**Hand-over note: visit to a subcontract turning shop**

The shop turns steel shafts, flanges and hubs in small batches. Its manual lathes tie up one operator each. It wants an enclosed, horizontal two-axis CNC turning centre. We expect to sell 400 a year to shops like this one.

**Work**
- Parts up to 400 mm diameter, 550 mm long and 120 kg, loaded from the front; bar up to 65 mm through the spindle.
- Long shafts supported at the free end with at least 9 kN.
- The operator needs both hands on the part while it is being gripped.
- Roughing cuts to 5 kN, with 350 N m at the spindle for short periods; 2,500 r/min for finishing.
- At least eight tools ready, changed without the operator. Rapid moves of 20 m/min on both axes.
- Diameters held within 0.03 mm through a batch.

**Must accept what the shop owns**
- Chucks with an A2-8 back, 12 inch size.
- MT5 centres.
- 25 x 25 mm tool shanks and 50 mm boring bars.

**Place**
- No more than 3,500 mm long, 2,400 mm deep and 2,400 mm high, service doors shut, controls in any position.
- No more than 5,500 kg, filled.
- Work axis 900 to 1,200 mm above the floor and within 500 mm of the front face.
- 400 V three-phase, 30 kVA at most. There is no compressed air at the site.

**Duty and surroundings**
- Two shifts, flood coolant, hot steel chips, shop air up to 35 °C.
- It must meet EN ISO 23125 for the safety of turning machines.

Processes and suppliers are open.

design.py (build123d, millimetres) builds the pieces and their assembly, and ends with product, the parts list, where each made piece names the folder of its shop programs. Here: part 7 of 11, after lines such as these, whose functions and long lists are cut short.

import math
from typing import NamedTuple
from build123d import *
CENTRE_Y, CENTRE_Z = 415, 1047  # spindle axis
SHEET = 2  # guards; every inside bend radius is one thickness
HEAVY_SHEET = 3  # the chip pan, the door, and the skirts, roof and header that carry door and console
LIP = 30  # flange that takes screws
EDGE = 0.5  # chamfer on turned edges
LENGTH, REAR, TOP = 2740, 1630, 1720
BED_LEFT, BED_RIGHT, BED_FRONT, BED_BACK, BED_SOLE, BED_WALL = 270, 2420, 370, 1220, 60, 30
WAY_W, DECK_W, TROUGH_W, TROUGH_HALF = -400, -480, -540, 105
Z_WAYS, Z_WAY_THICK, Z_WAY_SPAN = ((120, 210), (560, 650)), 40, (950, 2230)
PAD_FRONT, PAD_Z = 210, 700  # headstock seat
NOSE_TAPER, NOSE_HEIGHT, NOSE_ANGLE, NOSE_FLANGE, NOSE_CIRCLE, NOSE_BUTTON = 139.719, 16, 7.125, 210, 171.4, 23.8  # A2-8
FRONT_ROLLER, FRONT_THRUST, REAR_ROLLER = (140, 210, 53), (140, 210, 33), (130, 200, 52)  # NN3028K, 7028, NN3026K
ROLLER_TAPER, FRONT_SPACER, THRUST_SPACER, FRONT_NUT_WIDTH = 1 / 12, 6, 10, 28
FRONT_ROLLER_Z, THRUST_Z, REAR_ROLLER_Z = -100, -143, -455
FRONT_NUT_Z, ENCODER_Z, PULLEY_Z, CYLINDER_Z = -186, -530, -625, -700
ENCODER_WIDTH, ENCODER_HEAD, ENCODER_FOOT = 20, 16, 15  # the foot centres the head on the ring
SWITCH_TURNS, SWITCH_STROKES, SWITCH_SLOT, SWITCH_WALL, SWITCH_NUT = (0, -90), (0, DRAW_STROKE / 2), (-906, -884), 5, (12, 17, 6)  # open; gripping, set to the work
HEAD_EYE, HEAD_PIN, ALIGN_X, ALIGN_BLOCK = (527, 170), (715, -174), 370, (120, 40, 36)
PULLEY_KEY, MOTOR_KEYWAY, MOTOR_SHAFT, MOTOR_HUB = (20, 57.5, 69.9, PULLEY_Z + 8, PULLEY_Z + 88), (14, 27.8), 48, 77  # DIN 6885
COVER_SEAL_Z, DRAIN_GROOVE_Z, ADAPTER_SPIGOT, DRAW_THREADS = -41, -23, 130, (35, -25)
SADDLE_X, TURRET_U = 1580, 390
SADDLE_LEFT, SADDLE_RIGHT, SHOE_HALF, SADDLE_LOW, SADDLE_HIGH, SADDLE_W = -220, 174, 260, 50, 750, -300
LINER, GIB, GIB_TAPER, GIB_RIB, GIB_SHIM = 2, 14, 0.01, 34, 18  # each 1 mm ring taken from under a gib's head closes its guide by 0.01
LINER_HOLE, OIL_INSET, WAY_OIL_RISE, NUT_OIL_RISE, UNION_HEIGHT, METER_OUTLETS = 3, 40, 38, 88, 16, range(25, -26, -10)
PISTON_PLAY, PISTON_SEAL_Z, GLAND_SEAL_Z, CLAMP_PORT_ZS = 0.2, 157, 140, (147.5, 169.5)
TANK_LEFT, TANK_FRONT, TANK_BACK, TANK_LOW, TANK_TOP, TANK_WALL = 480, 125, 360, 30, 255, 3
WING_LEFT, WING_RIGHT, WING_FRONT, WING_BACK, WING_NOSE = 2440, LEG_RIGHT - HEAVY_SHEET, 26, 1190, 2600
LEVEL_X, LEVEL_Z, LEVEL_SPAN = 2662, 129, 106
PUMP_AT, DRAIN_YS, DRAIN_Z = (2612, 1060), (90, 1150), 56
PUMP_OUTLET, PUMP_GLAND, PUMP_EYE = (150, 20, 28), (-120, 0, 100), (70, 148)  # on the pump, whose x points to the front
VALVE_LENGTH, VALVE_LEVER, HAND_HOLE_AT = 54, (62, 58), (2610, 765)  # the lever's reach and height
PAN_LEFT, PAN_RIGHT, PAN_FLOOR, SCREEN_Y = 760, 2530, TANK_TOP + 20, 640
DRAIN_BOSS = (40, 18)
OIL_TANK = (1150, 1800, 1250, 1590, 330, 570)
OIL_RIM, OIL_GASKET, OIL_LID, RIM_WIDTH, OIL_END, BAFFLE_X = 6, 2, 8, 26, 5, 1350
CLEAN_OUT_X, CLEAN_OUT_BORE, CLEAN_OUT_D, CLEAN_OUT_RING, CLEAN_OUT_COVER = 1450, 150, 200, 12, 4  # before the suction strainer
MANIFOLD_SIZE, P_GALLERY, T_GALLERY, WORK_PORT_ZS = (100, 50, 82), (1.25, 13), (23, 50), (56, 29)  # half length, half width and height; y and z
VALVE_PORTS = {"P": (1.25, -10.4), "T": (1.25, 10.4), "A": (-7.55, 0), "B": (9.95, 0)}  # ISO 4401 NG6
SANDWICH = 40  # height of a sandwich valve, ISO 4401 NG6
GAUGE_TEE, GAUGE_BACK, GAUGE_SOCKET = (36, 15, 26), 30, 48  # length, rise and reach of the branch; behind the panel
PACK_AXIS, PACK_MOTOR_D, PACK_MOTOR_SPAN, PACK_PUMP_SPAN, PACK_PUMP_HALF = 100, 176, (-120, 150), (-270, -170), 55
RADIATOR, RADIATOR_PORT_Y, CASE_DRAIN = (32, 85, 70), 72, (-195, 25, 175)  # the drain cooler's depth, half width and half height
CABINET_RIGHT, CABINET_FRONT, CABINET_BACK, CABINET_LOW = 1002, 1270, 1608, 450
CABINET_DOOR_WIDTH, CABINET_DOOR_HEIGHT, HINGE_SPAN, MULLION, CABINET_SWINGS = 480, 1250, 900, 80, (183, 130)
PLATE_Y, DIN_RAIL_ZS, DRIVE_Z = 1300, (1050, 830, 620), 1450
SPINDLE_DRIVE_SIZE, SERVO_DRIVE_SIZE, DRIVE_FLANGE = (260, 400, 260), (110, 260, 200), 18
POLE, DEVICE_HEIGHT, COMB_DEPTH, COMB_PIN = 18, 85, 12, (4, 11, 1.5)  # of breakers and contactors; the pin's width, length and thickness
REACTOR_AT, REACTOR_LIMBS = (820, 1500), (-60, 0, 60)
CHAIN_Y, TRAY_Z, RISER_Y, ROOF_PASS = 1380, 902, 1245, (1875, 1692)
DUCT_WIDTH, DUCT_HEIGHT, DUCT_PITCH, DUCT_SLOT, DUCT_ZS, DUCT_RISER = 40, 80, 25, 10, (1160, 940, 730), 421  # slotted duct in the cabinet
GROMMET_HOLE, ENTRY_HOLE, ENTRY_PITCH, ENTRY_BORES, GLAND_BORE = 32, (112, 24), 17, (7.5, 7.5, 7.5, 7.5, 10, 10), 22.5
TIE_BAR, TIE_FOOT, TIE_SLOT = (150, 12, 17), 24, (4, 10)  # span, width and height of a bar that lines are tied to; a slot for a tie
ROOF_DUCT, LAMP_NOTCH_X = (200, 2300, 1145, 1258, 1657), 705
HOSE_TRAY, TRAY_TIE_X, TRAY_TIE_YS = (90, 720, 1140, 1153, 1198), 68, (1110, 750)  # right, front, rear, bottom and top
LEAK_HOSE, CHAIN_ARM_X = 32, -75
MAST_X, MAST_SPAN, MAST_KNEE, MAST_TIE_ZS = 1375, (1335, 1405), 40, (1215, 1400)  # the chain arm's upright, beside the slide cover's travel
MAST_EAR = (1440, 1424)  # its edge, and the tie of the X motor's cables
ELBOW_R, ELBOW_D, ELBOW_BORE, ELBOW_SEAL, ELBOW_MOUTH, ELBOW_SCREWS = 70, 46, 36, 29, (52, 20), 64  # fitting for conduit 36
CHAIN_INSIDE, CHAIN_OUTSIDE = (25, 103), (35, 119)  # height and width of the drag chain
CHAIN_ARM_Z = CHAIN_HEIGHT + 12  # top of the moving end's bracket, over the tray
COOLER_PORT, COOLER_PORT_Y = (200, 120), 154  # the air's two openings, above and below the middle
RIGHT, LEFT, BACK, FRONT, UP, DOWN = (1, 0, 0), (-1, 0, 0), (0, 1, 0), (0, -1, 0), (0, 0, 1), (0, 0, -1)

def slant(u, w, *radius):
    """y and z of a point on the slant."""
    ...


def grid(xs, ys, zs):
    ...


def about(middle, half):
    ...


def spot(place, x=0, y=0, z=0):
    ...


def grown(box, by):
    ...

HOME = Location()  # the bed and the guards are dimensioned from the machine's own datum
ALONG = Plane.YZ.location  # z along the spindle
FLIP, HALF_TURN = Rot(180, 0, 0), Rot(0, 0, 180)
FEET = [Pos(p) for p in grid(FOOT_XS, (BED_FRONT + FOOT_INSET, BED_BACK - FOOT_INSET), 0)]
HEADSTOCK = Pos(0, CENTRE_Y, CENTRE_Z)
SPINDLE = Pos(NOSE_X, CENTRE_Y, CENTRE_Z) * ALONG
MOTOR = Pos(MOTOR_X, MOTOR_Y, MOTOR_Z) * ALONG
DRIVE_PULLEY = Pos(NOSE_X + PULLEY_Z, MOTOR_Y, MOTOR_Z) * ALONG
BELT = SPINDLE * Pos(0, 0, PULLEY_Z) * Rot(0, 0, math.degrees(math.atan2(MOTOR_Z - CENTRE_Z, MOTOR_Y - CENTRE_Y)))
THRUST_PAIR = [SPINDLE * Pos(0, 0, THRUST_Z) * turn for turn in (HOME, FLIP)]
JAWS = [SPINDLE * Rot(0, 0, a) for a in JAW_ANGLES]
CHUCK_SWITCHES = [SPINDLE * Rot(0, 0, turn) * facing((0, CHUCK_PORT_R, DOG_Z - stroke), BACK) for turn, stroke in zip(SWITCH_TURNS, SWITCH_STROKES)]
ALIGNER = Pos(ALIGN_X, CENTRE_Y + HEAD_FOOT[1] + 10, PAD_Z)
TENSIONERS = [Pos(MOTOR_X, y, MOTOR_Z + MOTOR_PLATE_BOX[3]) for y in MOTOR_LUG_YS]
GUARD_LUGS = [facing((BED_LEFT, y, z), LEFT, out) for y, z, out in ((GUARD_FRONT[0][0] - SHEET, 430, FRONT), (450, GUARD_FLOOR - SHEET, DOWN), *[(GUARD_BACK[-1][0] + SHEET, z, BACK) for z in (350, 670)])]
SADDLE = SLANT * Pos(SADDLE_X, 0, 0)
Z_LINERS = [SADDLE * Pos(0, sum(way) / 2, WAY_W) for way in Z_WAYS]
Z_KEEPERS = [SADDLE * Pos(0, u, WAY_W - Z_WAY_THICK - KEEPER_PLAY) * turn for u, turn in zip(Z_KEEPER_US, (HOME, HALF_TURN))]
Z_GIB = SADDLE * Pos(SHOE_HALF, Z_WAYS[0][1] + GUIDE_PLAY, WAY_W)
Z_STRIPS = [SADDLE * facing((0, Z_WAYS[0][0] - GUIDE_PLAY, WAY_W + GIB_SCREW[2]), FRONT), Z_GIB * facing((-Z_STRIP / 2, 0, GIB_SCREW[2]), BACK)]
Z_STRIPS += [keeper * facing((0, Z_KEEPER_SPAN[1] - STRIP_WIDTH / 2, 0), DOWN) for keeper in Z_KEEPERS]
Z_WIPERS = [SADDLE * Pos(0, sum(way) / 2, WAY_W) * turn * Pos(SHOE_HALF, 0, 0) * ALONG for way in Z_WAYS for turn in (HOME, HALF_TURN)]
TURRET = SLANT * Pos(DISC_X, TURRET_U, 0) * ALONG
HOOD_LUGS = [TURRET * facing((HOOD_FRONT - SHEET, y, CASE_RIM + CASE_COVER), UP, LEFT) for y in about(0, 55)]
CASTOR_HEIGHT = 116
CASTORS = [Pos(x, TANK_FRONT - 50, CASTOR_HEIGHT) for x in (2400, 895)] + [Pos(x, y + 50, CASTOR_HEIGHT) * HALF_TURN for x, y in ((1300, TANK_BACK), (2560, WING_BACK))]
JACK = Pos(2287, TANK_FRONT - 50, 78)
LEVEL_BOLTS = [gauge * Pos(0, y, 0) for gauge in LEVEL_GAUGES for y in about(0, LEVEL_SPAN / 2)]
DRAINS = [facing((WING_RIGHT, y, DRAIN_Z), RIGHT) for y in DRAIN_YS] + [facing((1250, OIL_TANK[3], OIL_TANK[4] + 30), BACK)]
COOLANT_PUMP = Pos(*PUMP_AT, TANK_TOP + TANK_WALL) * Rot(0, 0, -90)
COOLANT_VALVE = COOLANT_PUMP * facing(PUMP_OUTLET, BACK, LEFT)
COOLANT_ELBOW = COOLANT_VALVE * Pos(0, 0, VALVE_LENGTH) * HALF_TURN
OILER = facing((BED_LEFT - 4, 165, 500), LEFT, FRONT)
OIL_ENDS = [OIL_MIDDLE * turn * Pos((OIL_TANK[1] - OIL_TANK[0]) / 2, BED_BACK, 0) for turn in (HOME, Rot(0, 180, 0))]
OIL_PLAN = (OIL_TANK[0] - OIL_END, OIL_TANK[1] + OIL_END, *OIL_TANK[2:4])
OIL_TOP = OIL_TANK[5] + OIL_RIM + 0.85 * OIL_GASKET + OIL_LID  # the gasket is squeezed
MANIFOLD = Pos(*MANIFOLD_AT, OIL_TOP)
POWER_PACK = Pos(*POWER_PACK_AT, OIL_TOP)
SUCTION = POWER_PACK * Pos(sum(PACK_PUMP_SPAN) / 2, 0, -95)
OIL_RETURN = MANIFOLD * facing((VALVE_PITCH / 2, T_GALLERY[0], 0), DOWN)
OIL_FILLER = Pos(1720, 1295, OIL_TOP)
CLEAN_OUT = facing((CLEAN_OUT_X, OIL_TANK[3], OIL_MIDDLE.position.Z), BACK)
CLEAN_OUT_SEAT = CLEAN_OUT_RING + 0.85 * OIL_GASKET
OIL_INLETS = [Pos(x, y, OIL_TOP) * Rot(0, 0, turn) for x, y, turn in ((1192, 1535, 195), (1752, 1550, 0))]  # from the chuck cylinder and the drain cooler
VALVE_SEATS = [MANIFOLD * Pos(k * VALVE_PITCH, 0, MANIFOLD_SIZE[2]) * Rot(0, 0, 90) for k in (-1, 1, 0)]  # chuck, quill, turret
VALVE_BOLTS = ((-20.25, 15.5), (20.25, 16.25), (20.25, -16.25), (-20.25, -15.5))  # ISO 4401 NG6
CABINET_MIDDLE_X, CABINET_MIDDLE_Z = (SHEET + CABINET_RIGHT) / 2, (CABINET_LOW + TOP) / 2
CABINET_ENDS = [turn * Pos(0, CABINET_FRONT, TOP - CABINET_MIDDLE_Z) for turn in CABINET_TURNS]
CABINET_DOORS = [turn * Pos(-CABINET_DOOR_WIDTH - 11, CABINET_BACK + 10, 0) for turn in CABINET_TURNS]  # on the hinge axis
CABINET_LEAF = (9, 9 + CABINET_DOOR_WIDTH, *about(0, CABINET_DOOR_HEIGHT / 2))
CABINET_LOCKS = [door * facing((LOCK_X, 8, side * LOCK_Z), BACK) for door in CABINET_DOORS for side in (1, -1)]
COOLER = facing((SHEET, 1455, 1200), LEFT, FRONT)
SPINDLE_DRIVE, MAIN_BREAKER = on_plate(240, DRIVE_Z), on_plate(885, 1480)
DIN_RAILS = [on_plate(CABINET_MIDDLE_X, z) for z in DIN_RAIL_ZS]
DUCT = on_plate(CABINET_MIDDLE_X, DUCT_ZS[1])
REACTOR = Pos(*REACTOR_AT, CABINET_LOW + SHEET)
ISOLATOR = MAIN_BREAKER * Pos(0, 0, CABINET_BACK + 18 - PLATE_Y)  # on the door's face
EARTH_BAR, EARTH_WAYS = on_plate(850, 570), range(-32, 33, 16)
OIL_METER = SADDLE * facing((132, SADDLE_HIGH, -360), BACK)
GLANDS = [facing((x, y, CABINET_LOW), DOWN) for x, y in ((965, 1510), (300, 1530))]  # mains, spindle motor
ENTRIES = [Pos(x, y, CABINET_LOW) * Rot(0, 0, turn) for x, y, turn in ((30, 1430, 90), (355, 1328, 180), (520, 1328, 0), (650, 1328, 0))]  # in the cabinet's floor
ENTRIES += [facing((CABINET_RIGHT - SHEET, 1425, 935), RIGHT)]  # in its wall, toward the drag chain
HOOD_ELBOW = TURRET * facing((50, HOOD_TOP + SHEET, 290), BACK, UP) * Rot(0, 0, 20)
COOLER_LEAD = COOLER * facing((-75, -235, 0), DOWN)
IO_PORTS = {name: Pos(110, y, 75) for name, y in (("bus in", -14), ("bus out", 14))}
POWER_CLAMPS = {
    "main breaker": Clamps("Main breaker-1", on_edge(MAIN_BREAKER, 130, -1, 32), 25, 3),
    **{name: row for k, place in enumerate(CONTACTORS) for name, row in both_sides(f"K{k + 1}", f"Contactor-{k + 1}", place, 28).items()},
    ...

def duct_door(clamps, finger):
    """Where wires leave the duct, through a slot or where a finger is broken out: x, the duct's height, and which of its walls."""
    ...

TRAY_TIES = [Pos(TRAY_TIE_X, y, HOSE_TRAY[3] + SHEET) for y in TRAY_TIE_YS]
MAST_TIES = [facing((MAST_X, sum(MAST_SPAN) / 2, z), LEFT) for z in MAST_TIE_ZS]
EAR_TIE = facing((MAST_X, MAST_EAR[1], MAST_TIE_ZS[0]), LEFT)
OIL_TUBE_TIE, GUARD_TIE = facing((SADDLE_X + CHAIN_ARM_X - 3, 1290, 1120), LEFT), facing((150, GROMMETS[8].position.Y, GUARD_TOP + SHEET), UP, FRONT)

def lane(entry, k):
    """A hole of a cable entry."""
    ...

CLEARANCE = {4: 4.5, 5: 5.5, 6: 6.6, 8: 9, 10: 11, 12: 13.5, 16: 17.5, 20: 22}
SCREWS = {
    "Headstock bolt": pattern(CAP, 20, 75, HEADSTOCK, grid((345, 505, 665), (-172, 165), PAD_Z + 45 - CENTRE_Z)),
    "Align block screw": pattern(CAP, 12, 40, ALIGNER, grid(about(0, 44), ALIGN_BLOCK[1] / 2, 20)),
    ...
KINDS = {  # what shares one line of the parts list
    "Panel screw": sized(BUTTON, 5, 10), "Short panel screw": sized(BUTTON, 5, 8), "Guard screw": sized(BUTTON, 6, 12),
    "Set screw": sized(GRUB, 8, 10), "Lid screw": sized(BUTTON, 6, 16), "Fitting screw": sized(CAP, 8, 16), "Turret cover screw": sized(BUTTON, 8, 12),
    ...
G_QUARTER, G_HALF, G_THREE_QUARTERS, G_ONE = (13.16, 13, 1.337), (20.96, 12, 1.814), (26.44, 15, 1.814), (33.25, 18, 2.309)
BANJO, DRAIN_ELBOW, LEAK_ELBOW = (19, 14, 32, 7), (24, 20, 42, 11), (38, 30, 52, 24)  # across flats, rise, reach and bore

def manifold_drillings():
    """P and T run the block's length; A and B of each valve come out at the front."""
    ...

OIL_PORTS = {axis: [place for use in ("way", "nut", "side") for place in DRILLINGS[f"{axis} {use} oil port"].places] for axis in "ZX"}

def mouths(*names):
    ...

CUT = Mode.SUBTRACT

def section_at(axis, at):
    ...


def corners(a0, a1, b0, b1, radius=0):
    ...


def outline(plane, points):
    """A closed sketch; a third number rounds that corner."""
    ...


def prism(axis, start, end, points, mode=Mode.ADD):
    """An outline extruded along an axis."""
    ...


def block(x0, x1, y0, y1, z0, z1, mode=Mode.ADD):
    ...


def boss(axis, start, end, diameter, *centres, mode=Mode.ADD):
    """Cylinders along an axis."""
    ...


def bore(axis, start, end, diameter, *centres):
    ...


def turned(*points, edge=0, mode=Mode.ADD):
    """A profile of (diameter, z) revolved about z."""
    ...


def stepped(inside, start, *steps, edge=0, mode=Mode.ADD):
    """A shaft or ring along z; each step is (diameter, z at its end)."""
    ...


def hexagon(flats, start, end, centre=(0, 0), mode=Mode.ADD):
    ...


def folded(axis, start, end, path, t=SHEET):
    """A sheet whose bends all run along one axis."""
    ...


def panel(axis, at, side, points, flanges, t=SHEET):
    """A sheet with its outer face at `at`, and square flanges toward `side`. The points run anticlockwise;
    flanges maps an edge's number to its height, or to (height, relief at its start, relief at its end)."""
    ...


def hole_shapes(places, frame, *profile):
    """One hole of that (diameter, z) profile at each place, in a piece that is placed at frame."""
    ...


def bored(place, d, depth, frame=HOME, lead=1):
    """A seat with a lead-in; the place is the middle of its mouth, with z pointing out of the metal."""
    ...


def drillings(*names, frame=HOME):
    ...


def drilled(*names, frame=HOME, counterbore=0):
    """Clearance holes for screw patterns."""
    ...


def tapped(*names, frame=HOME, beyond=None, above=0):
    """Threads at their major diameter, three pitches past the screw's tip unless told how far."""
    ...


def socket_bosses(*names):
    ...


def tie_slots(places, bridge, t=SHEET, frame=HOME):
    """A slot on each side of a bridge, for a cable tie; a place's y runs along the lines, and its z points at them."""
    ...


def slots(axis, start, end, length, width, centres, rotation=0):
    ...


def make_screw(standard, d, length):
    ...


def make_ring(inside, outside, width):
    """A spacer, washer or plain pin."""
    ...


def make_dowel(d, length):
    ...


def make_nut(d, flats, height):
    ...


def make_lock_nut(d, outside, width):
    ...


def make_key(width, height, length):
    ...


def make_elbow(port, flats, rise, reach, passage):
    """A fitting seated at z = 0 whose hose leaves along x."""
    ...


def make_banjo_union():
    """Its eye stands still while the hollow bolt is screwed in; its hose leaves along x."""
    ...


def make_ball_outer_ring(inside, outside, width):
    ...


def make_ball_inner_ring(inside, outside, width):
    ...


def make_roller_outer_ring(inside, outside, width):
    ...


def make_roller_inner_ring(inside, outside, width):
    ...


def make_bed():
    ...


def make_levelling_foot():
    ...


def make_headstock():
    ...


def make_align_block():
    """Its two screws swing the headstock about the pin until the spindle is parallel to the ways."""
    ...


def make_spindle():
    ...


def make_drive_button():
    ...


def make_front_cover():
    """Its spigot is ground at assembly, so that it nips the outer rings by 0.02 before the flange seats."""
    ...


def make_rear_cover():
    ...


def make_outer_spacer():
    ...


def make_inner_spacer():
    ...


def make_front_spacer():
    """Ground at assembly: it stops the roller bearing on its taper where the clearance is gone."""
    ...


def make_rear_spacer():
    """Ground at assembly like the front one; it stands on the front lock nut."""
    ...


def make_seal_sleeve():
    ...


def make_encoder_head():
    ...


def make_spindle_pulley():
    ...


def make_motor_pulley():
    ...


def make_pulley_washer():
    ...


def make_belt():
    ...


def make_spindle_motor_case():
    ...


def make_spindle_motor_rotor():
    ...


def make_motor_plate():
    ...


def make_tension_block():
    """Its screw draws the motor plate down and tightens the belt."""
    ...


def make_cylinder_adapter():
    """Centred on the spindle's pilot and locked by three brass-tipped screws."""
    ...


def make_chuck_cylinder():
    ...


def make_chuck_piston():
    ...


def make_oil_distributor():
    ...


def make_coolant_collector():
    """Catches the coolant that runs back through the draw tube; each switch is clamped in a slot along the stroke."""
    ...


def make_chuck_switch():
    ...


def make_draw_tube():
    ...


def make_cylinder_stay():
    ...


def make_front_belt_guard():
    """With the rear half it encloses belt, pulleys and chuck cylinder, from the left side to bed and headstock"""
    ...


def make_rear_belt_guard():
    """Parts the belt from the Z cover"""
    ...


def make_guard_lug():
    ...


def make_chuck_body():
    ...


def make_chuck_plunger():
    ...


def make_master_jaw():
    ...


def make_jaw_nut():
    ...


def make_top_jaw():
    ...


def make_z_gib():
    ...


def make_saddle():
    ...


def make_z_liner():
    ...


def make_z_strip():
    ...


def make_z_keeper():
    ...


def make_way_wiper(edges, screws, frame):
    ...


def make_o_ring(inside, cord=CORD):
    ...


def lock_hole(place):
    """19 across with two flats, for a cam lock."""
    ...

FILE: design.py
def tank_plan():
    return [(TANK_LEFT, TANK_BACK), (TANK_LEFT, TANK_FRONT), (WING_NOSE, TANK_FRONT), (WING_NOSE, WING_FRONT), (WING_RIGHT, WING_FRONT), (WING_RIGHT, WING_BACK), (WING_LEFT, WING_BACK), (WING_LEFT, TANK_BACK)]


def tank_wall(path):
    folded("z", TANK_LOW + TANK_WALL, TANK_TOP, path, TANK_WALL)


def tank_holes(level_bolts, drains):
    for places, d in ((level_bolts, 10.5), (drains, 27)):
        add(hole_shapes(places, HOME, (d, -TANK_WALL), (d, 0)), mode=CUT)


def make_tank_floor():
    with BuildPart() as floor:
        prism("z", TANK_LOW, TANK_LOW + TANK_WALL, tank_plan())
    return floor.part


def make_tank_front():
    with BuildPart() as wall:
        tank_wall([*tank_plan()[:3], (WING_NOSE, WING_FRONT + TANK_WALL)])
    return wall.part


def make_tank_side():
    with BuildPart() as wall:
        tank_wall(tank_plan()[3:7])
        tank_holes(LEVEL_BOLTS[:2], DRAINS[:2])
        tapped("Skirt leg screw")
    return wall.part


def make_tank_back():
    with BuildPart() as wall:
        tank_wall([(WING_LEFT, WING_BACK - TANK_WALL), (WING_LEFT, TANK_BACK), (TANK_LEFT + TANK_WALL, TANK_BACK)])
    return wall.part


def make_tank_lid():
    with BuildPart() as lid:
        prism("z", TANK_TOP, TANK_TOP + TANK_WALL, corners(WING_LEFT, WING_RIGHT, SCREEN_Y, WING_BACK, 6))
        bore("z", TANK_TOP, TANK_TOP + TANK_WALL, 140, PUMP_AT)
        bore("z", TANK_TOP, TANK_TOP + TANK_WALL, CLEAN_OUT_BORE, HAND_HOLE_AT)
        tapped("Coolant pump screw", "Hand hole screw")
    return lid.part


def make_tank_screen():
    """Keeps chips from the pump"""
    low, middle = TANK_LOW + TANK_WALL, (WING_LEFT + WING_RIGHT) / 2
    with BuildPart() as screen:
        block(WING_LEFT + TANK_WALL, WING_RIGHT - TANK_WALL, SCREEN_Y, SCREEN_Y + SHEET, low, TANK_TOP)
        slots("y", SCREEN_Y, SCREEN_Y + SHEET, 150, 2.5, [(middle + 12 * k, low + 120) for k in range(-10, 11)], 90)
    return screen.part


def stirrup(half, depth, front):
    folded("y", front, 50, [(half, -depth), (half, 6), (-half, 6), (-half, -depth)], 6)


def make_castor_bracket():
    with BuildPart() as bracket:
        stirrup(68, 36, -45)
        tapped("Castor screw", frame=CASTORS[0])
    return bracket.part


def make_jack_bracket():
    with BuildPart() as bracket:
        stirrup(30, 34, -20)
        drilled("Jack screw", frame=JACK)
    return bracket.part


def make_castor_fork():
    axle = 37.5 - CASTOR_HEIGHT
    with BuildPart() as fork:
        prism("z", -4, 0, corners(-50, 50, -40, 40, 8))
        boss("z", -22, -4, 62)
        prism("x", -26, 26, [(-30, -22), (-16, axle - 12, 10), (16, axle - 12, 10), (30, -22)])
        block(-21, 21, -40, 40, axle - 20, -30, CUT)
        boss("x", -33, 33, 12, (0, axle))
        drilled("Castor screw", frame=CASTORS[0])
    return fork.part


def make_castor_wheel():
    axle = (0, 37.5 - CASTOR_HEIGHT)
    with BuildPart() as wheel:
        boss("x", -20, 20, 75, axle)
        fillet(wheel.edges().filter_by(GeomType.CIRCLE), 8)
        bore("x", -20, 20, 12.1, axle)
    return wheel.part


def make_level_gauge():
    ends = [(0, y) for y in about(0, LEVEL_SPAN / 2)]
    with BuildPart() as gauge:
        prism("z", 0, 16, corners(-16, 16, *about(0, LEVEL_SPAN / 2 + 16), 14))
        slots("z", 13, 16, LEVEL_SPAN - 28, 12, [(0, 0)], 90)
        bore("z", 0, 16, 10, *ends)
    return gauge.part


def make_level_bolt():
    with BuildPart() as bolt:
        boss("z", -14, 16, 10)
        hexagon(17, 16, 22)
        bore("z", -14, 10, 4)
    return bolt.part


def make_drain_boss():
    with BuildPart() as socket:
        stepped(0, 0, DRAIN_BOSS, edge=EDGE)
        bore("z", 0, DRAIN_BOSS[1], G_THREE_QUARTERS[0])  # G3/4 port
    return socket.part


def make_drain_plug():
    with BuildPart() as plug:
        stepped(0, 4, (G_THREE_QUARTERS[0], DRAIN_BOSS[1]), (36, 21))
        hexagon(24, 21, 32)
    return plug.part


def make_coolant_pump():
    (reach, side, rise), (gland, _, box_z) = PUMP_OUTLET, PUMP_GLAND
    with BuildPart() as pump:
        turned((0, -200), (130, -200), (130, -155), (60, -145), (60, 0), (180, 0), (180, 10), (100, 10), (100, 46), (144, 48), (144, 56), (124, 58), (124, 142), (130, 142), (130, 190, 20), (0, 190))
        with PolarLocations(62, 24, 7.5):
            block(-7, 7, -4, 4, 64, 136, CUT)  # cooling ribs
        with PolarLocations(30, 12, 15):
            block(-11, 11, -2.5, 2.5, 186, 190, CUT)  # the fan's intake
        boss("x", 40, reach, 32, (0, rise))
        boss("y", -side, side, 38, (reach, rise))  # outlet
        prism("x", gland + 20, -50, corners(-38, 38, *about(box_z, 38), 6))  # terminal box
        boss("x", gland, gland + 20, 22, (0, box_z))
        socket_bosses("coolant pump")
        boss("x", -3, 3, 36, PUMP_EYE)  # lifting eye
        bore("x", -3, 3, 14, (PUMP_EYE[0] + 4, PUMP_EYE[1]))
        drillings("Pump outlet", frame=COOLANT_PUMP)
        drilled("Coolant pump screw", frame=COOLANT_PUMP)
    return pump.part


def make_coolant_valve():
    """Seated at z = 0, with its stem along y; open, the lever lies along the bore."""
    (d, depth, _), middle, (reach, height) = G_HALF, VALVE_LENGTH / 2, VALVE_LEVER
    with BuildPart() as valve:
        boss("z", 2 - depth, 0, d)
        hexagon(27, 0, VALVE_LENGTH)
        prism("z", *about(middle, 17), corners(-18, 18, -18, 20, 3))
        boss("y", 20, 42, 12, (0, middle))
        folded("x", -9, 9, [(38, middle - 22), (38, middle + 12), (height, middle + reach)], 4)
        bore("z", -depth, VALVE_LENGTH, 13)
        drillings("Valve outlet", frame=COOLANT_VALVE)
    return valve.part


def make_way_oiler():
    with BuildPart() as oiler:
        prism("y", -30, 105, corners(-100, 100, 0, 130, 12))
        block(-120, 120, 105, 135, 0, 8)
        block(-98, 98, 105, 115, 0, 132)
        prism("y", 115, 215, corners(-85, 20, 25, 120, 8))
        boss("y", 115, 135, 45, (60, 75))  # filler
        socket_bosses("oiler", "oil outlet")
        drilled("Oiler screw", frame=OILER)
    return oiler.part


def make_oil_tank():
    left, right, front, rear, low, high = OIL_TANK
    with BuildPart() as tank:
        folded("x", left, right, [(front, high), (front, low), (rear, low), (rear, high)], TANK_WALL)
        tank_holes(LEVEL_BOLTS[2:], DRAINS[2:])
        bored(CLEAN_OUT, CLEAN_OUT_BORE, TANK_WALL, lead=0)
    return tank.part


def make_oil_tank_end():
    with BuildPart() as end:
        folded("z", *about(0, (OIL_TANK[5] - OIL_TANK[4]) / 2), [(0, OIL_TANK[3] - BED_BACK), (0, 0), (55, 0)], OIL_END)
        drilled("Oil tank screw", frame=OIL_ENDS[0])
    return end.part


def make_oil_tank_baffle():
    """Between return and suction; its cut corners let the tank drain."""
    front, rear, low = OIL_TANK[2] + TANK_WALL, OIL_TANK[3] - TANK_WALL, OIL_TANK[4] + TANK_WALL
    with BuildPart() as baffle:
        prism("x", BAFFLE_X, BAFFLE_X + TANK_WALL, [(front, low + 25), (front + 25, low), (rear - 25, low), (rear, low + 25), (rear, low + 140), (front, low + 140)])
    return baffle.part


def oil_tank_frame(start, thick):
    prism("z", start, start + thick, corners(*OIL_PLAN, 2))
    prism("z", start, start + thick, corners(*grown(OIL_PLAN, -RIM_WIDTH), 10), CUT)


def make_oil_tank_rim():
    with BuildPart() as rim:
        oil_tank_frame(OIL_TANK[5], OIL_RIM)
        tapped("Oil lid screw")
    return rim.part


def make_oil_tank_gasket():
    with BuildPart() as gasket:
        oil_tank_frame(OIL_TANK[5] + OIL_RIM, OIL_GASKET)
        drilled("Oil lid screw")
    return gasket.part


def make_oil_tank_lid():
    with BuildPart() as lid:
        prism("z", OIL_TOP - OIL_LID, OIL_TOP, corners(*OIL_PLAN, 2))
        for place, d in ((SUCTION, 28), (OIL_RETURN, 15), (OIL_FILLER, G_THREE_QUARTERS[0]), *zip(OIL_INLETS, (G_ONE[0], G_HALF[0]))):
            bore("z", OIL_TOP - OIL_LID, OIL_TOP, d, spot(place))
        drilled("Oil lid screw")
        tapped("Power pack screw", "Manifold screw")
    return lid.part


def make_clean_out_ring():
    with BuildPart() as ring:
        stepped(CLEAN_OUT_BORE, 0, (CLEAN_OUT_D, CLEAN_OUT_RING))
        tapped("Clean-out screw", frame=CLEAN_OUT)
    return ring.part


def clean_out_disc(inside, start, thick):
    with BuildPart() as disc:
        stepped(inside, start, (CLEAN_OUT_D, start + thick))
        drilled("Clean-out screw", frame=CLEAN_OUT)
    return disc.part


def make_clean_out_gasket():
    return clean_out_disc(CLEAN_OUT_BORE, CLEAN_OUT_RING, OIL_GASKET)


def make_round_cover():
    """Shuts the oil tank's clean-out, and the spindle's end until a bar feeder's guide tube takes its place"""
    return clean_out_disc(0, CLEAN_OUT_SEAT, CLEAN_OUT_COVER)


def make_oil_filler():
    with BuildPart() as filler:
        turned((0, -60), (23, -60), (23, -13), (G_THREE_QUARTERS[0], -13), (G_THREE_QUARTERS[0], 0), (44, 0), (44, 20), (60, 20), (60, 48, 8), (0, 48))
    return filler.part


def make_power_pack():
    (flange, cowl), (end, bell), axis = PACK_MOTOR_SPAN, PACK_PUMP_SPAN, (0, PACK_AXIS)
    low, high = about(PACK_AXIS, PACK_PUMP_HALF)
    with BuildPart() as pack:
        boss("x", flange, cowl, PACK_MOTOR_D, axis)
        fillet(pack.edges().filter_by(GeomType.CIRCLE), 20)
        with Locations(Pos(0, *axis) * ALONG), PolarLocations(PACK_MOTOR_D / 2, 30):
            block(-10, 10, -5, 5, flange + 25, cowl - 70, CUT)  # cooling ribs
        prism("z", 0, 12, corners(-80, 80, -112, 112, 8))
        block(-70, 70, -55, 55, 12, 50)
        prism("z", 160, 225, corners(-20, 80, -45, 45, 8))  # terminal box
        socket_bosses("power pack")
        boss("x", bell, flange, 120, axis)
        prism("x", end, bell, corners(*about(0, PACK_PUMP_HALF), low, high, 15))  # vane pump
        boss("z", -110, low, G_THREE_QUARTERS[0], spot(POWER_PACK.inverse() * SUCTION))  # suction pipe
        boss("z", high, CASE_DRAIN[2], 16, CASE_DRAIN)
        boss("y", -PACK_PUMP_HALF - 45, 0, 30, ((end + bell) / 2, PACK_AXIS))  # pressure compensator
        boss("z", high, high + 45, 14, (end + 30, 0))
        boss("y", -14, 14, 63, (end + 30, high + 73))  # gauge
        drilled("Power pack screw", frame=POWER_PACK)
        add(drain_cooler())
    return pack.part

def drain_cooler():
    """The pump's leak oil runs through it, in the air that the motor's fan draws"""
    (depth, half, rise), start = RADIATOR, PACK_MOTOR_SPAN[1]
    with BuildPart() as cooler:
        prism("x", start, start + depth, corners(*about(0, half), *about(PACK_AXIS, rise), 6))
        with Locations(Pos(start + depth / 2, 0, PACK_AXIS) * ALONG), GridLocations(1, 8, 1, 13):
            Box(2 * RADIATOR_PORT_Y - 26, 4, depth, mode=CUT)
        boss("z", PACK_AXIS + rise, PACK_AXIS + rise + UNION_HEIGHT, 16, *grid(start + depth / 2, about(0, RADIATOR_PORT_Y), 0))
    return cooler.part


def make_suction_strainer():
    d, depth, _ = G_THREE_QUARTERS
    with BuildPart() as strainer:
        stepped(0, -120, (64, -114), (60, -22), (64, -16))
        hexagon(36, -16, 0)
        stepped(0, -114, (56, -22), (d - 3, -depth - 3), (d, 0), mode=CUT)
        with PolarLocations(29, 24):
            block(-3, 3, -1, 1, -110, -26, CUT)  # gauze
    return strainer.part


def make_manifold():
    length, width, height = MANIFOLD_SIZE
    with BuildPart() as manifold:
        block(-length, length, -width, width, 0, height)
        drillings(*manifold_drillings(), frame=MANIFOLD)
        drilled("Manifold screw", frame=MANIFOLD)
        tapped("Valve stack screw", "Quill valve screw", "Valve screw", frame=MANIFOLD)
    return manifold.part


def make_manifold_plug():
    with BuildPart() as plug:
        stepped(0, 2 - G_QUARTER[1], (G_QUARTER[0], 0), (18, 4), edge=EDGE)
        hexagon(6, -4, 4, mode=CUT)
    return plug.part


def make_pressure_switch():
    with BuildPart() as switch:
        stepped(0, 2 - G_QUARTER[1], (G_QUARTER[0], 0), (21, 52), (12, 64), edge=EDGE)
        hexagon(22, 0, 12)
        bore("z", -G_QUARTER[1], 6, 4)
    return switch.part


def make_gauge_tee():
    """The pressure switch goes into its run, and the gauge's hose on its branch."""
    (d, depth, _), (length, rise, reach) = G_QUARTER, GAUGE_TEE
    with BuildPart() as tee:
        stepped(0, 2 - depth, (d, 0))
        hexagon(22, 0, length)
        boss("x", 0, reach, 10, (0, rise))
        stepped(0, -depth, (5, length - depth), (d, length), mode=CUT)
        bore("x", 0, reach, 3, (0, rise))
    return tee.part


def sandwich_body():
    block(-40, 40, -23, 23, 0, SANDWICH)
    bore("z", 0, SANDWICH, CLEARANCE[5], *VALVE_BOLTS)
    bore("z", 0, SANDWICH, 7, *VALVE_PORTS.values())


def make_reducing_valve():
    with BuildPart() as valve:
        sandwich_body()
        boss("x", 40, 110, 28, (0, SANDWICH / 2))
        drillings("Reduced port", frame=VALVE_SEATS[0])
    return valve.part


def make_throttle_valve():
    """Set to 3.7 L/min, which moves the quill at 20 mm/s."""
    with BuildPart() as valve:
        sandwich_body()
        for side in (1, -1):
            boss("x", side * 40, side * 62, 22, (0, SANDWICH / 2))
            boss("x", side * 62, side * 78, 10, (0, SANDWICH / 2))
    return valve.part


def make_solenoid_valve(*ways):
    with BuildPart() as valve:
        block(-32.5, 32.5, -23, 23, 0, 46)
        boss("x", -106.5, 106.5, 44, (0, 23.5))
        for x in about(0, 55):
            block(*about(x, 15), -15, 15, 40, 83)  # plugs
        bore("z", 0, 46, CLEARANCE[5], *VALVE_BOLTS)
        bore("z", 40, 46, 9.5, *VALVE_BOLTS)
        bore("z", 0, 28, 7, *VALVE_PORTS.values())
        for pair in ways:  # the ways that its spool leaves open
            with BuildSketch(section_at("z", 20)) as way:
                first, second = (Vector(VALVE_PORTS[port]) for port in pair)
                SlotCenterPoint((first + second) / 2, second, 6)
            extrude(way.sketch, 7, mode=CUT)
    return valve.part


# ---------------------------------------------------------------- cabinet
def make_cabinet_shell():
    left, right = SHEET, CABINET_RIGHT
    with BuildPart() as shell:
        folded("z", CABINET_LOW + SHEET, TOP - SHEET, [(left + 36, CABINET_BACK), (left, CABINET_BACK), (left, CABINET_FRONT), (right, CABINET_FRONT), (right, CABINET_BACK), (right - 36, CABINET_BACK)])
        for y in about(0, COOLER_PORT_Y):  # air to and from the cooler
            extrude(outline(Plane(COOLER), corners(*about(0, COOLER_PORT[0] / 2), *about(y, COOLER_PORT[1] / 2), 5)), -SHEET, mode=CUT)
        bore("x", left, left + SHEET, 20, spot(COOLER_LEAD)[1:])
        entry_holes(ENTRIES[4:])
        drilled("Cabinet bolt", "Roof screw", "Cooler screw")
        tapped("Left side screw")
    return shell.part


def make_cabinet_top():
    depth = CABINET_BACK - CABINET_FRONT
    with BuildPart() as top:
        panel("z", 0, -1, corners(*about(0, (CABINET_RIGHT - SHEET) / 2), 0, depth), {2: (40, 37, 37)})
        block(*about(0, MULLION / 2 + 1), depth - 2 * SHEET, depth, -40, 0, CUT)
        drilled("Mullion screw", frame=CABINET_ENDS[0])
    return top.part


def make_cabinet_floor():
    with BuildPart() as floor:
        add(make_cabinet_top())
        entry_holes(ENTRIES[:4], CABINET_ENDS[1])
        grommet_holes([gland * FLIP for gland in GLANDS], CABINET_ENDS[1])
        drilled("Reactor screw", frame=CABINET_ENDS[1])
    return floor.part


def make_cabinet_mullion():
    low, high = CABINET_LOW + SHEET, TOP - SHEET
    with BuildPart() as mullion:
        folded("x", *about(CABINET_MIDDLE_X, MULLION / 2), [(CABINET_BACK - LIP, low), (CABINET_BACK, low), (CABINET_BACK, high), (CABINET_BACK - LIP, high)])
        tapped("Mullion screw")
    return mullion.part


def cabinet_leaf(k):
    panel("y", 8, -1, corners(*CABINET_LEAF), dict.fromkeys(range(4), 18))
    for lock in CABINET_LOCKS[:2]:
        lock_hole(CABINET_DOORS[0].inverse() * lock)
    drilled(f"Door earth screw {k + 1}", frame=CABINET_DOORS[k])  # its face is masked when the door is coated


def make_cabinet_door():
    with BuildPart() as door:
        cabinet_leaf(0)
    return door.part


def make_switch_door():
    with BuildPart() as door:
        cabinet_leaf(1)
        add(hole_shapes([ISOLATOR], CABINET_DOORS[1], (22.5, -SHEET), (22.5, 0)), mode=CUT)
        tapped("Isolator screw", frame=CABINET_DOORS[1])
    return door.part


def make_door_seal():
    with BuildPart() as seal:
        prism("y", -12, 6, corners(*grown(CABINET_LEAF, -2 * SHEET)))
        prism("y", -12, 6, corners(*grown(CABINET_LEAF, -2 * SHEET - 14)), CUT)
    return seal.part


def make_isolator_handle():
    with BuildPart() as handle:
        prism("z", 0, 5, corners(-33, 33, -33, 33, 6))
        stepped(0, -22, (22, 0), (60, 14), (54, 20))
        prism("z", 20, 42, corners(-7, 7, -32, 32, 6))
        bore("x", -7, 7, 8, (-22, 30))  # for a padlock
        bore("z", -22, -10, 15)
        block(-11, 11, -1.7, 1.7, -22, -14, CUT)  # takes the shaft's cross pin as the door shuts
        drilled("Isolator screw", frame=ISOLATOR)
    return handle.part


def make_earth_bar():
    with BuildPart() as bar:
        block(-60, 60, -6, 6, 0, 4)
        block(-42, 42, -6, 6, 4, 18)
        boss("z", 18, 22, 9, *grid(EARTH_WAYS, 0, 0))
        drilled("Earth bar screw", frame=EARTH_BAR)
    return bar.part


def make_hinge_frame_leaf():
    with BuildPart() as leaf:
        boss("z", -40, 40, 8)
        for start in (-40, 20):
            boss("z", start, start + 20, 16)
            block(-5, 5, -10, 0, start, start + 20)
    return leaf.part


def make_hinge_door_leaf():
    with BuildPart() as leaf:
        boss("z", -19.9, 19.9, 16)
        block(0, 9, -3, 3, -19.9, 19.9)
        bore("z", -20, 20, 8.1)
    return leaf.part


def make_plate_post():
    with BuildPart() as post:
        stepped(8, CABINET_FRONT + SHEET + 3 - PLATE_Y, (30, 0))  # M8
    return post.part


def make_mounting_plate():
    with BuildPart() as plate:
        prism("y", PLATE_Y - 3, PLATE_Y, corners(*about(CABINET_MIDDLE_X, 450), *about(CABINET_MIDDLE_Z, 580), 6))
        drilled("Plate screw")
        tapped("Spindle drive screw", "Servo drive screw", "Main breaker screw", "DIN rail screw", "Duct screw", "Earth bar screw")
    return plate.part


def make_drive(size, shield, ports, screws, frame):
    (width, height, depth), (drop, before) = size, shield
    half = height / 2 - DRIVE_FLANGE
    with BuildPart() as drive:
        block(*about(0, width / 2), *about(0, height / 2), 0, 4)
        block(*about(0, width / 2), *about(0, half), 4, depth)
        with Locations((0, 0, 0.15 * depth + 4)):
            with GridLocations(14, 1, int(width / 14) - 1, 1):
                Box(8, 2 * half, 0.25 * depth, mode=CUT)  # heat sink
        for x, side, rise, across in ports.values():
            block(*about(x, across / 2), side * half, side * (half + 4), *about(rise, 8))  # terminals and sockets
        block(*about(0, width / 2), *about(-half - drop, 12), before - SHEET, before)  # shield plate, on two arms
        tie_slots([Pos(ports[name][0], -half - drop, before) for name in ports if name.endswith(("motor", "encoder"))], 12)
        for x in about(0, (width - SHEET) / 2):
            block(*about(x, SHEET / 2), -half - drop - 12, -half, before - 20, before)
        block(-20, 20, *about(height / 2 - 45, 10), depth - 2, depth, CUT)  # status display
        drilled(screws, frame=frame)
    return drive.part


def make_main_breaker():
    door = ISOLATOR.position.Y - PLATE_Y
    with BuildPart() as breaker:
        block(-38, 38, -65, 65, 0, 70)
        boss("z", 70, 100, 50)  # rotary drive
        block(-4, 4, -4, 4, 100, door - 14)
        boss("x", -10, 10, 3, (0, door - 18))
        drilled("Main breaker screw", frame=MAIN_BREAKER, counterbore=60)
    return breaker.part


def make_din_rail():
    half = [(13.5, 0), (13.5, 6.5), (17.5, 6.5), (17.5, 7.5), (12.5, 7.5), (12.5, 1)]
    with BuildPart() as rail:
        prism("x", -400, 400, half + [(-y, z) for y, z in half[::-1]])  # DIN rail 35 x 7.5
        drilled("DIN rail screw", frame=DIN_RAILS[0])
    return rail.part


def make_din_device(width, height, depth, poles, combed=False):
    across, shoulder = about(0, width / 2), 0.7 * depth
    with BuildPart() as device:
        block(*across, *about(0, height / 2), -4, shoulder)
        block(*across, *about(0, 0.28 * height), 0, depth)
        block(*across, -17.5, 17.5, -1, 0, CUT)  # DIN rail 35 x 7.5
        block(*across, -16.9, 16.9, -4, -1, CUT)
        with GridLocations(width / poles, 0.78 * height, poles, 2):
            bore("z", shoulder - 4, shoulder, width / poles / 2)  # terminal screws
        if combed:  # a breaker, with its toggle and with pockets for the comb's pins
            with Locations((0, (height - COMB_PIN[1]) / 2, COMB_DEPTH)), GridLocations(POLE, 1, poles, 1):
                Box(*COMB_PIN, mode=CUT)
            prism("x", *about(0, width / 2 - 3), [(-6, depth), (6, depth), (12, depth + 8), (8, depth + 10)])
    return device.part


def make_io_module():
    with BuildPart() as module:
        add(make_din_device(260, 100, 75, 40))
        with Locations(*IO_PORTS.values()):
            block(-8, 8, -7, 7, -1, 0, CUT)  # RJ45 sockets
    return module.part


def make_comb_busbar():
    with BuildPart() as comb:
        block(*about(0, 6 * POLE - 1), 0, 12, -7, 7)
        with Locations((0, -COMB_PIN[1] / 2)), GridLocations(POLE, 1, 12, 1):
            Box(*COMB_PIN)
    return comb.part


def make_line_reactor():
    with BuildPart() as reactor:
        prism("z", 0, 4, corners(-90, 90, -65, 65, 5))
        block(-80, 80, -25, 25, 4, 150)  # laminated core
        for x in REACTOR_LIMBS:
            prism("z", 38, 118, corners(*about(x, 28), -42, 42, 12))  # coil
        block(-42, 42, -20, 20, 150, 178)  # six terminals
        bore("z", 174, 178, 8, *grid([POWER_CLAMPS["reactor"].pitch * (k - 2.5) for k in range(6)], -8, 0))
        drilled("Reactor screw", frame=REACTOR)
    return reactor.part


def duct_frame(width, start, end, mode=Mode.ADD):
    """Three rows between two risers."""
    rows = [z - DUCT_ZS[1] for z in DUCT_ZS]
    for y in rows:
        block(*about(0, DUCT_RISER), *about(y, width / 2), start, end, mode)
    for x in about(0, DUCT_RISER):
        block(*about(x, width / 2), min(rows) - width / 2, max(rows) + width / 2, start, end, mode)


def make_wire_duct():
    """Five lengths, butted into one frame"""
    with BuildPart() as duct:
        duct_frame(DUCT_WIDTH, 0, DUCT_HEIGHT)
        duct_frame(DUCT_WIDTH + 1, DUCT_HEIGHT - 3, DUCT_HEIGHT)  # the beads that the cover snaps over
        duct_frame(DUCT_WIDTH - 3, 2, DUCT_HEIGHT, CUT)
        with Locations(*[(0, z - DUCT_ZS[1]) for z in DUCT_ZS]), GridLocations(DUCT_PITCH, 1, 31, 1):
            block(*about(0, DUCT_SLOT / 2), *about(0, DUCT_WIDTH / 2 + 1), 8, DUCT_HEIGHT, CUT)
        with Locations(*[(CABINET_MIDDLE_X - x, z + side * DUCT_WIDTH / 2 - DUCT_ZS[1]) for x, z, side in (duct_door(row, True) for row in POWER_CLAMPS.values())]):
            block(*about(0, DUCT_PITCH / 2), -2, 2, 8, DUCT_HEIGHT, CUT)  # a finger is broken out where 400 V wires leave
        drilled("Duct screw", frame=DUCT)
    return duct.part


def make_duct_cover():
    with BuildPart() as cover:
        duct_frame(DUCT_WIDTH + 4, DUCT_HEIGHT - 5, DUCT_HEIGHT + 1.5)
        duct_frame(DUCT_WIDTH, DUCT_HEIGHT - 5, DUCT_HEIGHT, CUT)
        duct_frame(DUCT_WIDTH + 1, DUCT_HEIGHT - 3, DUCT_HEIGHT, CUT)
    return cover.part


# ---------------------------------------------------------------- cable ways
def grommet_holes(places, frame=HOME):
    with Locations(*[frame.inverse() * place for place in places]):
        bore("z", 0, 3, GROMMET_HOLE)


def entry_holes(places, frame=HOME):
    for place in places:
        extrude(outline(Plane(frame.inverse() * place), corners(*about(0, ENTRY_HOLE[0] / 2), *about(0, ENTRY_HOLE[1] / 2), 6)), SHEET, mode=CUT)


def make_grommet():
    """Pushed in from the flange's side; its tapered lip springs out behind the sheet."""
    inside, lip, flange = GROMMET_HOLE - 7, GROMMET_HOLE + 1.4, GROMMET_HOLE + 4
    with BuildPart() as grommet:
        turned((inside, -3), (GROMMET_HOLE - 2, -3), (lip, 0), (GROMMET_HOLE, 0), (GROMMET_HOLE, 3), (flange, 3), (flange, 6, 2), (inside, 6))
    return grommet.part


def make_cable_entry():
    hole = (*about(0, ENTRY_HOLE[0] / 2), *about(0, ENTRY_HOLE[1] / 2))
    with BuildPart() as entry:
        prism("z", 0, SHEET, corners(*hole, 6))
        for start in (-3, SHEET):
            prism("z", start, start + 3, corners(*grown(hole, 1.5), 7.5))
        for k, d in enumerate(ENTRY_BORES):
            bore("z", -3, SHEET + 3, d, spot(lane(HOME, k)))
    return entry.part


def make_mains_gland():
    """Pushed in from outside; its barb springs out behind the sheet."""
    with BuildPart() as gland:
        turned((GLAND_BORE, -11), (GROMMET_HOLE - 2, -11), (GROMMET_HOLE + 1.4, -SHEET), (GROMMET_HOLE, -SHEET), (GROMMET_HOLE, 0), (35, 0), (35, 32, 5), (GLAND_BORE, 32))
        for start, end in ((0, 6), (12, 25)):
            hexagon(36, start, end)
        bore("z", 0, 32, GLAND_BORE)
    return gland.part


def make_tie_bar():
    (span, width, height), end = TIE_BAR, TIE_BAR[0] / 2 + TIE_FOOT
    with BuildPart() as bar:
        folded("y", *about(0, width / 2), [(-end, 0), (-span / 2, 0), (-span / 2, height - SHEET), (span / 2, height - SHEET), (span / 2, 0), (end, 0)])
        bore("z", 0, SHEET, CLEARANCE[5], *grid(about(0, (span + TIE_FOOT) / 2 + 1), 0, 0))
    return bar.part


def make_conduit_elbow():
    """The conduit clicks into its mouth, which points along x; the insert in its flange grips the lines and seals round them."""
    collar, length = ELBOW_MOUTH
    bend = Axis((ELBOW_R, 0, 0), BACK)
    with BuildPart() as elbow:
        with BuildSketch():
            Circle(ELBOW_D / 2)
        revolve(axis=bend, revolution_arc=90)
        prism("z", 0, 10, corners(*about(0, ELBOW_D / 2 + 3), *about(0, ELBOW_SCREWS / 2 + 8), 12))
        boss("x", ELBOW_R, ELBOW_R + length, collar, (0, ELBOW_R))
        with BuildSketch():
            Circle(ELBOW_BORE / 2)
        revolve(axis=bend, revolution_arc=90, mode=CUT)
        bore("x", ELBOW_R, ELBOW_R + length, ELBOW_BORE + 6, (0, ELBOW_R))
        stepped(ELBOW_SEAL, 0, (ELBOW_D - 2, 3))
        tapped("Hood elbow screw", frame=HOOD_ELBOW, beyond=2)
    return elbow.part


def make_roof_duct():
    left, right, front, rear, low = ROOF_DUCT
    with BuildPart() as duct:
        folded("x", left, right, [(front, TOP - HEAVY_SHEET), (front, low), (rear, low), (rear, TOP - HEAVY_SHEET)])
        for x in (LAMP_NOTCH_X, ROOF_PASS[0]):
            prism("y", front, front + SHEET, corners(*about(x, 40), low + 12, TOP + 10, 10), CUT)
    return duct.part


def make_hose_tray():
    """Carries the chuck's hoses and the headstock's cables past the belt."""
    right, front, rear, low, high = HOSE_TRAY
    with BuildPart() as tray:
        folded("y", front, rear, [(SHEET, high), (SHEET, low), (right, low), (right, high - 20)])
        tie_slots(TRAY_TIES, 12)
        tapped("Hose tray screw")
    return tray.part


def make_chain_arm():
    over, end = TRAY_Z + CHAIN_ARM_Z, CHAIN_Y + CHAIN_OUTSIDE[1] / 2 + 5
    with BuildPart() as arm:
        foot = [slant(SADDLE_HIGH + 40, -296), slant(SADDLE_HIGH + 40, -338), slant(SADDLE_HIGH, -338), slant(SADDLE_HIGH, WAY_W + LINER)]
        panel("x", SADDLE_X + CHAIN_ARM_X, -1, [*foot, (1312, 1105), (1312, over), (end, over), (end, over + 37)], {2: 50, 5: (50, 8, 0)}, 3)
        folded("y", MAST_SPAN[0], MAST_EAR[0], [(MAST_X, MAST_TIE_ZS[1] + 20), (MAST_X, over + MAST_KNEE), (MAST_X + MAST_KNEE, over), (SADDLE_X + CHAIN_ARM_X - 50, over)], 3)
        block(MAST_X, MAST_X + 3, MAST_SPAN[1], MAST_EAR[0], MAST_TIE_ZS[0] + 15, TOP, CUT)
        for places, bridge in ((MAST_TIES, 24), ([EAR_TIE], 12), ([OIL_TUBE_TIE], 6)):
            tie_slots(places, bridge, 3)
        drilled("Chain arm screw", "Chain end screw")
    return arm.part


def make_oil_meter():
    with BuildPart() as meter:
        block(-40, 40, -12, 12, 0, 20)
        for axis, end in zip("ZX", (24, -24)):
            boss("y", 0, end, 9, *[(x, 10) for x in METER_OUTLETS[:len(OIL_PORTS[axis])]])
        boss("z", 20, 30, 10)
        drilled("Oil meter screw", frame=OIL_METER)
    return meter.part


def at(places, part):
    return [place * part for place in places]


def screws(kind):
    patterns = [screw for name, screw in SCREWS.items() if name in KINDS.get(kind, [kind])]
    return at([place for screw in patterns for place in screw.places], make_screw(*patterns[0][:3]))


if __name__ == "__main__":
    assembly = Compound(children=[
        HOME * make_bed(),  # Bed-1
        *at(FEET, make_levelling_foot()),  # Levelling foot
        *at([foot * Pos(0, 0, BED_SOLE + 50) for foot in FEET], make_nut(30, 46, 15)),  # Foot nut
        HEADSTOCK * make_headstock(),  # Headstock-1
        Pos(HEAD_PIN[0], CENTRE_Y + HEAD_PIN[1], PAD_Z - 25) * make_dowel(20, 50),  # Headstock pin-1
        ALIGNER * make_align_block(),  # Align block-1
        SPINDLE * make_spindle(),  # Spindle-1
        SPINDLE * Pos(NOSE_CIRCLE / 2, 0, 0) * make_drive_button(),  # Drive button-1
        SPINDLE * make_front_cover(),  # Front cover-1
        *at([SPINDLE * Pos(0, 0, COVER_SEAL_Z), TURRET * Pos(0, 0, GLAND_SEAL_Z)], make_o_ring(204)),  # Cover and gland seal
        SPINDLE * make_rear_cover(),  # Rear cover-1
        SPINDLE * Pos(0, 0, FRONT_ROLLER_Z) * make_roller_outer_ring(*FRONT_ROLLER),  # Front roller outer ring-1
        SPINDLE * Pos(0, 0, FRONT_ROLLER_Z) * make_roller_inner_ring(*FRONT_ROLLER),  # Front roller inner ring-1
        *at(THRUST_PAIR, make_ball_outer_ring(*FRONT_THRUST)),  # Thrust outer ring
        *at(THRUST_PAIR, make_ball_inner_ring(*FRONT_THRUST)),  # Thrust inner ring
        SPINDLE * Pos(0, 0, REAR_ROLLER_Z) * make_roller_outer_ring(*REAR_ROLLER),  # Rear roller outer ring-1
        SPINDLE * Pos(0, 0, REAR_ROLLER_Z) * make_roller_inner_ring(*REAR_ROLLER),  # Rear roller inner ring-1
        SPINDLE * Pos(0, 0, FRONT_ROLLER_Z - THRUST_SPACER) * make_outer_spacer(),  # Outer spacer-1
        *at([SPINDLE * Pos(0, 0, z) for z in (FRONT_ROLLER_Z - THRUST_SPACER, FRONT_NUT_Z)], make_inner_spacer()),  # Inner spacer
        SPINDLE * Pos(0, 0, FRONT_ROLLER_Z + FRONT_ROLLER[2]) * make_front_spacer(),  # Front spacer-1
        SPINDLE * Pos(0, 0, REAR_ROLLER_Z + REAR_ROLLER[2]) * make_rear_spacer(),  # Rear spacer-1
        SPINDLE * Pos(0, 0, ENCODER_Z + 20) * make_seal_sleeve(),  # Seal sleeve-1
        SPINDLE * Pos(0, 0, FRONT_NUT_Z) * FLIP * make_lock_nut(140, 180, FRONT_NUT_WIDTH),  # Front lock nut-1
        SPINDLE * Pos(0, 0, PULLEY_Z) * FLIP * make_lock_nut(120, 155, 26),  # Rear lock nut-1
        SPINDLE * Pos(0, 0, ENCODER_Z) * make_ring(REAR_ROLLER[0], 180, ENCODER_WIDTH),  # Encoder ring-1
        SPINDLE * make_encoder_head(),  # Encoder head-1
        SPINDLE * Pos(0, PULLEY_KEY[1], PULLEY_KEY[3]) * make_key(20, 12, 80),  # Pulley key-1
        SPINDLE * Pos(0, 0, PULLEY_Z) * make_spindle_pulley(),  # Spindle pulley-1
        BELT * make_belt(),  # Belt-1
        MOTOR * make_motor_plate(),  # Motor plate-1
        *at(TENSIONERS, make_tension_block()),  # Tension block
        MOTOR * make_spindle_motor_case(),  # Spindle motor case-1
        MOTOR * make_spindle_motor_rotor(),  # Spindle motor rotor-1
        DRIVE_PULLEY * make_motor_pulley(),  # Motor pulley-1
        DRIVE_PULLEY * Pos(0, 0, MOTOR_HUB) * make_pulley_washer(),  # Pulley washer-1
        SPINDLE * make_cylinder_adapter(),  # Cylinder adapter-1
        SPINDLE * make_chuck_cylinder(),  # Chuck cylinder-1
        SPINDLE * make_chuck_piston(),  # Chuck piston-1
        SPINDLE * make_oil_distributor(),  # Oil distributor-1
        SPINDLE * make_coolant_collector(),  # Coolant collector-1
        *at(CHUCK_SWITCHES, make_chuck_switch()),  # Chuck switch
        *at([switch * Pos(0, 0, -SWITCH_WALL) * FLIP * Rot(0, 0, 30) for switch in CHUCK_SWITCHES], make_nut(*SWITCH_NUT)),  # Switch nut
        *at(mouths("Chuck port"), make_banjo_union()),  # Banjo union
        *at([*mouths("Collector drain"), OIL_INLETS[1], COOLANT_ELBOW], make_elbow(G_HALF, *DRAIN_ELBOW)),  # Drain elbow
        *at([*mouths("Leak oil port"), OIL_INLETS[0]], make_elbow(G_ONE, *LEAK_ELBOW)),  # Leak oil elbow
        HOME * make_front_belt_guard(),  # Front belt guard-1
        HOME * make_rear_belt_guard(),  # Rear belt guard-1
        *at([*GUARD_LUGS, *HOOD_LUGS], make_guard_lug()),  # Guard lug
        HOME * make_cylinder_stay(),  # Cylinder stay-1
        SPINDLE * make_draw_tube(),  # Draw tube-1
        SPINDLE * make_chuck_body(),  # Chuck body-1
        SPINDLE * make_chuck_plunger(),  # Chuck plunger-1
        *at(JAWS, make_master_jaw()),  # Master jaw
        *at(JAWS, make_jaw_nut()),  # Jaw nut

        *at(JAWS, make_top_jaw()),  # Top jaw
        SADDLE * make_saddle(),  # Saddle-1
        *at(Z_LINERS, make_z_liner()),  # Z liner
        *at(Z_KEEPERS, make_z_keeper()),  # Z keeper
        Z_GIB * make_z_gib(),  # Z gib-1
        *at(Z_STRIPS, make_z_strip()),  # Z strip
        *at(Z_WIPERS, make_way_wiper(Z_WAYS[0], "Z wiper screw", Z_WIPERS[0])),  # Z wiper
